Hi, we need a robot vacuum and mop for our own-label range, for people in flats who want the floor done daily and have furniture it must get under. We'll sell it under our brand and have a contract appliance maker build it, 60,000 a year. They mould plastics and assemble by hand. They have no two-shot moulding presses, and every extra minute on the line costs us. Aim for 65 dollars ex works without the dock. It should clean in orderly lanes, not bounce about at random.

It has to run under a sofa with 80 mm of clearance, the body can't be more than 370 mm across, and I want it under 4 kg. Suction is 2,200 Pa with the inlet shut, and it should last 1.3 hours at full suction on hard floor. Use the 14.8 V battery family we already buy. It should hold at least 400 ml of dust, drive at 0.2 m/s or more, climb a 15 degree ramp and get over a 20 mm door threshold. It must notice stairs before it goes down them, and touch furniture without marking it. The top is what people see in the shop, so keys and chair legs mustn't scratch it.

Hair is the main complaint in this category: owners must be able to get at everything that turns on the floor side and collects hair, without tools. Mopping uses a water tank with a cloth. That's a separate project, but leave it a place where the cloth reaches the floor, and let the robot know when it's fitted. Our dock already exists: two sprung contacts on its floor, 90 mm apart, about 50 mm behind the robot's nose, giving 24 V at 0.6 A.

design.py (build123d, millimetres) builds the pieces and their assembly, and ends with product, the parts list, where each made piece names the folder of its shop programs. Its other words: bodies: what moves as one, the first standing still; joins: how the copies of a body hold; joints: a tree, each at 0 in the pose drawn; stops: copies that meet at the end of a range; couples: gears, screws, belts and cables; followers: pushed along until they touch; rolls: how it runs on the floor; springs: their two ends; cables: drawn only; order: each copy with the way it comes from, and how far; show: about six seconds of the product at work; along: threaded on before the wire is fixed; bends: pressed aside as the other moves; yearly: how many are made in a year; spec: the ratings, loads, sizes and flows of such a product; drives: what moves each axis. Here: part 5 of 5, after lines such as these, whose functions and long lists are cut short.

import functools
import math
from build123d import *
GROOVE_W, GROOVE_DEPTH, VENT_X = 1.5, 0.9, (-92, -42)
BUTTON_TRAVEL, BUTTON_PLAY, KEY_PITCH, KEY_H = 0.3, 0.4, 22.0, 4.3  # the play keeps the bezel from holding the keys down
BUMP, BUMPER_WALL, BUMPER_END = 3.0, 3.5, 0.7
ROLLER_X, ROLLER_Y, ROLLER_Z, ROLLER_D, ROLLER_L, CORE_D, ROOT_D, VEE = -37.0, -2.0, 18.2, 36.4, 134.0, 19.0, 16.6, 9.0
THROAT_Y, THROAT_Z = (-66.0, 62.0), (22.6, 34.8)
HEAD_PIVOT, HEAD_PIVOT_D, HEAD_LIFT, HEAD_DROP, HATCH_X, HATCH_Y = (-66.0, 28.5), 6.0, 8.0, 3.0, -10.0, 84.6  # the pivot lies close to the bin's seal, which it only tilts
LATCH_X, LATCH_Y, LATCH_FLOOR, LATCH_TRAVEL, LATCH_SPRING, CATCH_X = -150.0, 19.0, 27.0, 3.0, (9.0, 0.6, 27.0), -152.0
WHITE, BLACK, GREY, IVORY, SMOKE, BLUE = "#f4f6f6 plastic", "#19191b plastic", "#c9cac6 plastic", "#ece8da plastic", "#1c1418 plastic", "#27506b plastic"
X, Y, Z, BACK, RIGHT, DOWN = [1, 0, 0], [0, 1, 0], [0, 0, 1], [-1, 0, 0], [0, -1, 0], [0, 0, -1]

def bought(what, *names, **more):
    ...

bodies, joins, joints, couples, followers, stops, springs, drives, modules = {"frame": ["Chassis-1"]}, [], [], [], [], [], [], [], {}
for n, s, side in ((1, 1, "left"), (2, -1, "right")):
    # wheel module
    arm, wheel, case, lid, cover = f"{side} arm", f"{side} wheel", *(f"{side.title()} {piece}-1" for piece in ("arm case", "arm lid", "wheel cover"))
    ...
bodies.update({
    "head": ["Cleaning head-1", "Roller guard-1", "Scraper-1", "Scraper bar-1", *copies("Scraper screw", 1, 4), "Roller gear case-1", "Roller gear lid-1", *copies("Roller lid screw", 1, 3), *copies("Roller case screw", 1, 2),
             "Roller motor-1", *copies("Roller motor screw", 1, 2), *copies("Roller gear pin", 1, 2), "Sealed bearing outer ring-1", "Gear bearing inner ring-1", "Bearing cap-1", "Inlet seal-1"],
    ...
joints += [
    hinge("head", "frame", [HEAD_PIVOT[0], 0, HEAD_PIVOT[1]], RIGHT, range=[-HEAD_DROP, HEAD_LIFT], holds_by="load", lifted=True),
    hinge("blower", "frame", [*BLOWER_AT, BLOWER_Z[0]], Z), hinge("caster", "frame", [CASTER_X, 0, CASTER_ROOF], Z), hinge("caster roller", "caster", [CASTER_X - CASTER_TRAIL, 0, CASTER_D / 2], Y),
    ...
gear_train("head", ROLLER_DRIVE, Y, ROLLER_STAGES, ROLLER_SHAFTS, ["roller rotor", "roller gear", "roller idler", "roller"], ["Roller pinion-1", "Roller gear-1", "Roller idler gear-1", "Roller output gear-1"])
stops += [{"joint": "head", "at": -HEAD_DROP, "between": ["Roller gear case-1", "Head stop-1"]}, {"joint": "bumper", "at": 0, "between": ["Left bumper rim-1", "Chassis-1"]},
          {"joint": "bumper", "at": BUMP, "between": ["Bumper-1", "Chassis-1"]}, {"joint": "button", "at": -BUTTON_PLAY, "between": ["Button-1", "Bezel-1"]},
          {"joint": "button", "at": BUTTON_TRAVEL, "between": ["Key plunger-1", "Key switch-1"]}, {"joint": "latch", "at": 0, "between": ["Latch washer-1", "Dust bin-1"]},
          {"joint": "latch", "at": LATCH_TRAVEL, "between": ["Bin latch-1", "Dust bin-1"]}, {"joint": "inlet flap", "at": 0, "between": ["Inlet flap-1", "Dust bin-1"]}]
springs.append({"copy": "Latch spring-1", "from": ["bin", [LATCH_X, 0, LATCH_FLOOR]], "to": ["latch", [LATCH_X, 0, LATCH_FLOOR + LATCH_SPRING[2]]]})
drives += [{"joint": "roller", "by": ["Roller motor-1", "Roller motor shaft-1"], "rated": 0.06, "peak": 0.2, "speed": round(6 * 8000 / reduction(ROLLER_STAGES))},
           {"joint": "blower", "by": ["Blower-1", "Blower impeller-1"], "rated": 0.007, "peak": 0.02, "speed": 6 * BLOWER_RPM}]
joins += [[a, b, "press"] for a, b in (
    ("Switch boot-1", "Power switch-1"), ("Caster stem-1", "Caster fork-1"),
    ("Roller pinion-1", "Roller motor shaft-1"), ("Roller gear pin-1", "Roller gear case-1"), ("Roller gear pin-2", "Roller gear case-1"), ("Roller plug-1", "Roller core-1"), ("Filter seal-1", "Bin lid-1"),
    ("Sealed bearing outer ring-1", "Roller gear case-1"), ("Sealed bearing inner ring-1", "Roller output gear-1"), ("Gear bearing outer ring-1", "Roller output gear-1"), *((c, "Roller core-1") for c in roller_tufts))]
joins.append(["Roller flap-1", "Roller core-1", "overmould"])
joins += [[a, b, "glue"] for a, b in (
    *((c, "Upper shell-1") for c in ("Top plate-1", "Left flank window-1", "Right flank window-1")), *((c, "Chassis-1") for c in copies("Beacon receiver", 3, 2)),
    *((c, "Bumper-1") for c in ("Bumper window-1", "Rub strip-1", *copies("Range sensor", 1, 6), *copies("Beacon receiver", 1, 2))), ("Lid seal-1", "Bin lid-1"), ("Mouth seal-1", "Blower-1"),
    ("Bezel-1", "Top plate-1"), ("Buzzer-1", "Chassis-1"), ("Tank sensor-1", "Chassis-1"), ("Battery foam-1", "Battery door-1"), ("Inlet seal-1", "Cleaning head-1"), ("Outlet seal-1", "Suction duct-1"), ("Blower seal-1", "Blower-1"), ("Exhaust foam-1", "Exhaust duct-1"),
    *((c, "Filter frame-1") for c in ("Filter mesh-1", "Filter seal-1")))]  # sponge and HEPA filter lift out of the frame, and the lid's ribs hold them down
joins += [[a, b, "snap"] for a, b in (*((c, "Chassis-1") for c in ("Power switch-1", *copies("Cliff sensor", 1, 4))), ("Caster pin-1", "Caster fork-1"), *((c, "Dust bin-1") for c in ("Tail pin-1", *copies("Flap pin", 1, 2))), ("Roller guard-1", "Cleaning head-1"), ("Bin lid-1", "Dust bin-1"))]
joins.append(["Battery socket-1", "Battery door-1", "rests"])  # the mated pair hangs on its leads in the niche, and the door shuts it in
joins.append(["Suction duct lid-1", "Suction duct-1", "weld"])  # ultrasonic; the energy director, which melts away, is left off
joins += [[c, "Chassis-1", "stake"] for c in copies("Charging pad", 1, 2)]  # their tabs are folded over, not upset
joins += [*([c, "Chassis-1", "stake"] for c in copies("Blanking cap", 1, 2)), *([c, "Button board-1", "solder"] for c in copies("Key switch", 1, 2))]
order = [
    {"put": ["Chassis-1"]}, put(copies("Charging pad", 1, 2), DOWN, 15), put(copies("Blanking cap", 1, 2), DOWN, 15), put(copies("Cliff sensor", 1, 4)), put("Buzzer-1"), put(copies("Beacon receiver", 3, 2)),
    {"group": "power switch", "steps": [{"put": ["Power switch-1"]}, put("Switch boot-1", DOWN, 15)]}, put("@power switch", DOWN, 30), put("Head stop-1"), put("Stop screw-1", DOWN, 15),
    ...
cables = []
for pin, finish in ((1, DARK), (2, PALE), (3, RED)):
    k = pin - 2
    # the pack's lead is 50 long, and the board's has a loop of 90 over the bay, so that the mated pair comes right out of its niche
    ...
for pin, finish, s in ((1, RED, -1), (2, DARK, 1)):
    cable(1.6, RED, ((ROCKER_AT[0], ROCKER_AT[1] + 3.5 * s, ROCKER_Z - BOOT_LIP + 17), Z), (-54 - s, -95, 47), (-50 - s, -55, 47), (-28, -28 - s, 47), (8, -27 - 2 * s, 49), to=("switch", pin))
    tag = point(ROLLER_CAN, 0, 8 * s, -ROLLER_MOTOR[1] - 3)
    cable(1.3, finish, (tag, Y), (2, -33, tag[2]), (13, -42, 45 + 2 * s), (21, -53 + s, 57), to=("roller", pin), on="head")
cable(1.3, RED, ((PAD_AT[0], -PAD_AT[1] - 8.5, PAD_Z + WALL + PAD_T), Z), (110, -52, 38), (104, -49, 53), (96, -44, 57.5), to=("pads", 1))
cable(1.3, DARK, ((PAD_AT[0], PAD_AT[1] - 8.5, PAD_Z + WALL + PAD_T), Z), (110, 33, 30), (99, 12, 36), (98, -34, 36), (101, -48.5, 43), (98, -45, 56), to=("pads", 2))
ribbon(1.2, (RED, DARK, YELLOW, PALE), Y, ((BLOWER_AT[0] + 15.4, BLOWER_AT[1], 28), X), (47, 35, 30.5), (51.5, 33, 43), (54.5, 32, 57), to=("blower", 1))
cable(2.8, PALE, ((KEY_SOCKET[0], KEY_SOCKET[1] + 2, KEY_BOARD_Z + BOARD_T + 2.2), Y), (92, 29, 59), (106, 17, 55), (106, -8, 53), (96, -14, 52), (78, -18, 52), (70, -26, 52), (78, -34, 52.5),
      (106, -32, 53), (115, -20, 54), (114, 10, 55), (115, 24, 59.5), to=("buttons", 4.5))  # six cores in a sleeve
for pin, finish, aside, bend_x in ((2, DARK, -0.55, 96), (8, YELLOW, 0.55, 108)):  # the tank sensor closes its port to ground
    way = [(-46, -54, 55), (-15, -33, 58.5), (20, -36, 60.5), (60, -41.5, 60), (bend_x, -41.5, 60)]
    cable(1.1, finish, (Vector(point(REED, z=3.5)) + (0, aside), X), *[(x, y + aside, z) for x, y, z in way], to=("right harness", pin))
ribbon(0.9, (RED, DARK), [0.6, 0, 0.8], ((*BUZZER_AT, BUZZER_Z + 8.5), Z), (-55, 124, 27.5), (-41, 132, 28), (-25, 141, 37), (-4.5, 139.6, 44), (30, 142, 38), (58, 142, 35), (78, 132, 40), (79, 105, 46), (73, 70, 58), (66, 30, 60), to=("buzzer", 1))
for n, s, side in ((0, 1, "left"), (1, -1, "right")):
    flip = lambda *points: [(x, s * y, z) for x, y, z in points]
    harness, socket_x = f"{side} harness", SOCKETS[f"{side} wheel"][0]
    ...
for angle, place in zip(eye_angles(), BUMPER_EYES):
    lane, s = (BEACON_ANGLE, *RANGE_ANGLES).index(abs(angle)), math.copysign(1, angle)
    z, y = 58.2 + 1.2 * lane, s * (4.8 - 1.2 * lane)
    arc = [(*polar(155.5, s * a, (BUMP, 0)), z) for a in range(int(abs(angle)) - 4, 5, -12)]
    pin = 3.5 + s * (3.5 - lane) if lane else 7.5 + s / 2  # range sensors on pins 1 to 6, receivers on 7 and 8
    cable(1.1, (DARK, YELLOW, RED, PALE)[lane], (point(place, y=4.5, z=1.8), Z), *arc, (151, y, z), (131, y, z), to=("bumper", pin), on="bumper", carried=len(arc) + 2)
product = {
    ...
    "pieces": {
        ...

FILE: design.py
        **bought("reed switch in a housing", "Tank sensor", material="PA6", finish=WHITE, grams=1),
        **bought("magnetic buzzer 12 mm 5 V", "Buzzer", material="PBT-GF30", finish=BLACK, grams=2),
        **bought("pleated HEPA filter cartridge 104 x 32 x 7", "HEPA filter", material="paper", finish="white paper", grams=9),
        **bought("nylon bristle tuft 3.5 x 60 with anchor wire", "Side brush tuft", material="PA6", finish="#3b3d40 plastic", grams=0.5),
        **bought("nylon bristle tuft 2.5 x 11 with anchor wire", "Roller bristles", material="PA6", finish="#2c2c2e plastic", grams=0.06),
        **bought("self-adhesive foam sealing strip 1.4 x 1.5", "Lid seal", material="foam", finish="black foam", grams=0.2),
        **bought("sealed ball bearing 6700-2RS 10 x 15 x 4", "Sealed bearing inner ring", "Sealed bearing outer ring", material="steel", finish="steel", grams=1),
        **bought("BEARING 684", "Gear bearing inner ring", "Gear bearing outer ring"),
        **bought("rubber mounting grommet 8 x 4.5", "Blower grommet", material="rubber", finish="black rubber", grams=0.2),
        **bought("flanged steel grommet sleeve 2.6 x 3.4 x 4.5", "Grommet sleeve", material="steel", finish="zinc steel", grams=0.24),
        **bought("sintered bronze bush 5 x 8 x 6", "Inner bush", material="sintered bronze", finish="bronze", grams=1.3),
        **bought("sintered bronze bush 4 x 7 x 4", "Outer bush", material="sintered bronze", finish="bronze", grams=0.7),
        **bought("TAPPING 2.2x6.5", "Rim screw", "Door screw", "Cover screw", "Scraper screw", "Stop screw", finish="blackened steel"),
        **bought("TAPPING 2.2x6.5", "Suction duct screw", "Button board screw", "Brush lid screw"),
        **bought("TAPPING 2.2x8", "Arm screw", "Roller lid screw", "Roller case screw"),
        **bought("TAPPING 2.2x11", "Switch screw"),
        **bought("TAPPING 2.5x9.5", "Sensor screw", "Board screw", "Pivot screw", "Exhaust duct screw", "Brush drive screw", "Blower screw"),
        **bought("TAPPING 2.9x9.5", "Shell screw", "Latch screw"),
        **bought("ISO7045 M3x5", "Wheel motor screw", "Brush motor screw"), **bought("ISO7045 M2.5x5", "Roller motor screw"),  # each with a nylon locking patch
        **bought("ISO2338 2x14", "Gear pin", "Brush gear pin"), **bought("ISO2338 2x12", "Roller gear pin"), **bought("ISO2338 2x8", "Flap pin"), **bought("ISO2338 3x28", "Caster pin"), **bought("ISO2338 3x16", "Tail pin"),
        **bought("ISO7089 M3", "Latch washer"), **bought("DIN6799 3.2", "Caster clip", "Hub clip")},
    "bodies": bodies, "joins": joins, "joints": joints, "stops": stops, "couples": couples, "followers": followers, "springs": springs, "drives": drives, "cables": cables, "order": order,
    "bends": [["Inlet seal-1", "Dust bin-1"]],  # the foam is squeezed, not bent, and follows the head as it floats
    "rolls": {"along": X, "wheels": [["left wheel", "Tyre-1"], ["right wheel", "Tyre-2"], ["caster roller", "Caster roller-1"]]},
    "show": [{"move": {"button": BUTTON_TRAVEL}, "seconds": 0.3}, {"move": {"button": 0}, "light": True, "seconds": 0.3},
             {"move": {"roll": 450, "left brush": -1440, "right brush": 1440, "roller": 2880, "blower": -7200, "inlet flap": 60}, "seconds": 2.4, "steady": True},
             {"move": {"bumper": BUMP, "head": HEAD_LIFT / 2}, "seconds": 0.3},
             {"move": {"roll": 100, "bumper": 0, "head": 0, "caster": 180, "left brush": -2520, "right brush": 2520, "roller": 5040, "blower": -12600}, "seconds": 1.7},
             {"move": {"latch": LATCH_TRAVEL, "inlet flap": 0}, "seconds": 0.3}, {"move": {"bin": 80}, "seconds": 0.9}],
    # watts is the mean at full suction on a hard floor: blower 20, roller 3.5, wheels 2.4, side brushes 1.2, boards and sensors 1.9; 38.5 Wh then last 80 minutes, and 140 with the blower at 7.5
    "spec": {"size": [330.5, 329, 70.2], "grams": 3500, "volts": 14.8, "watts": 29, "run_hours": 1.3,
             "flows": [{"of": "air", "bar": 0.022, "in": [ROLLER_X - 22, ROLLER_Y, sum(THROAT_Z) / 2], "out": [sum(VENT_X) / 2, 140, 50], "open": {"inlet flap": 60}}]}}
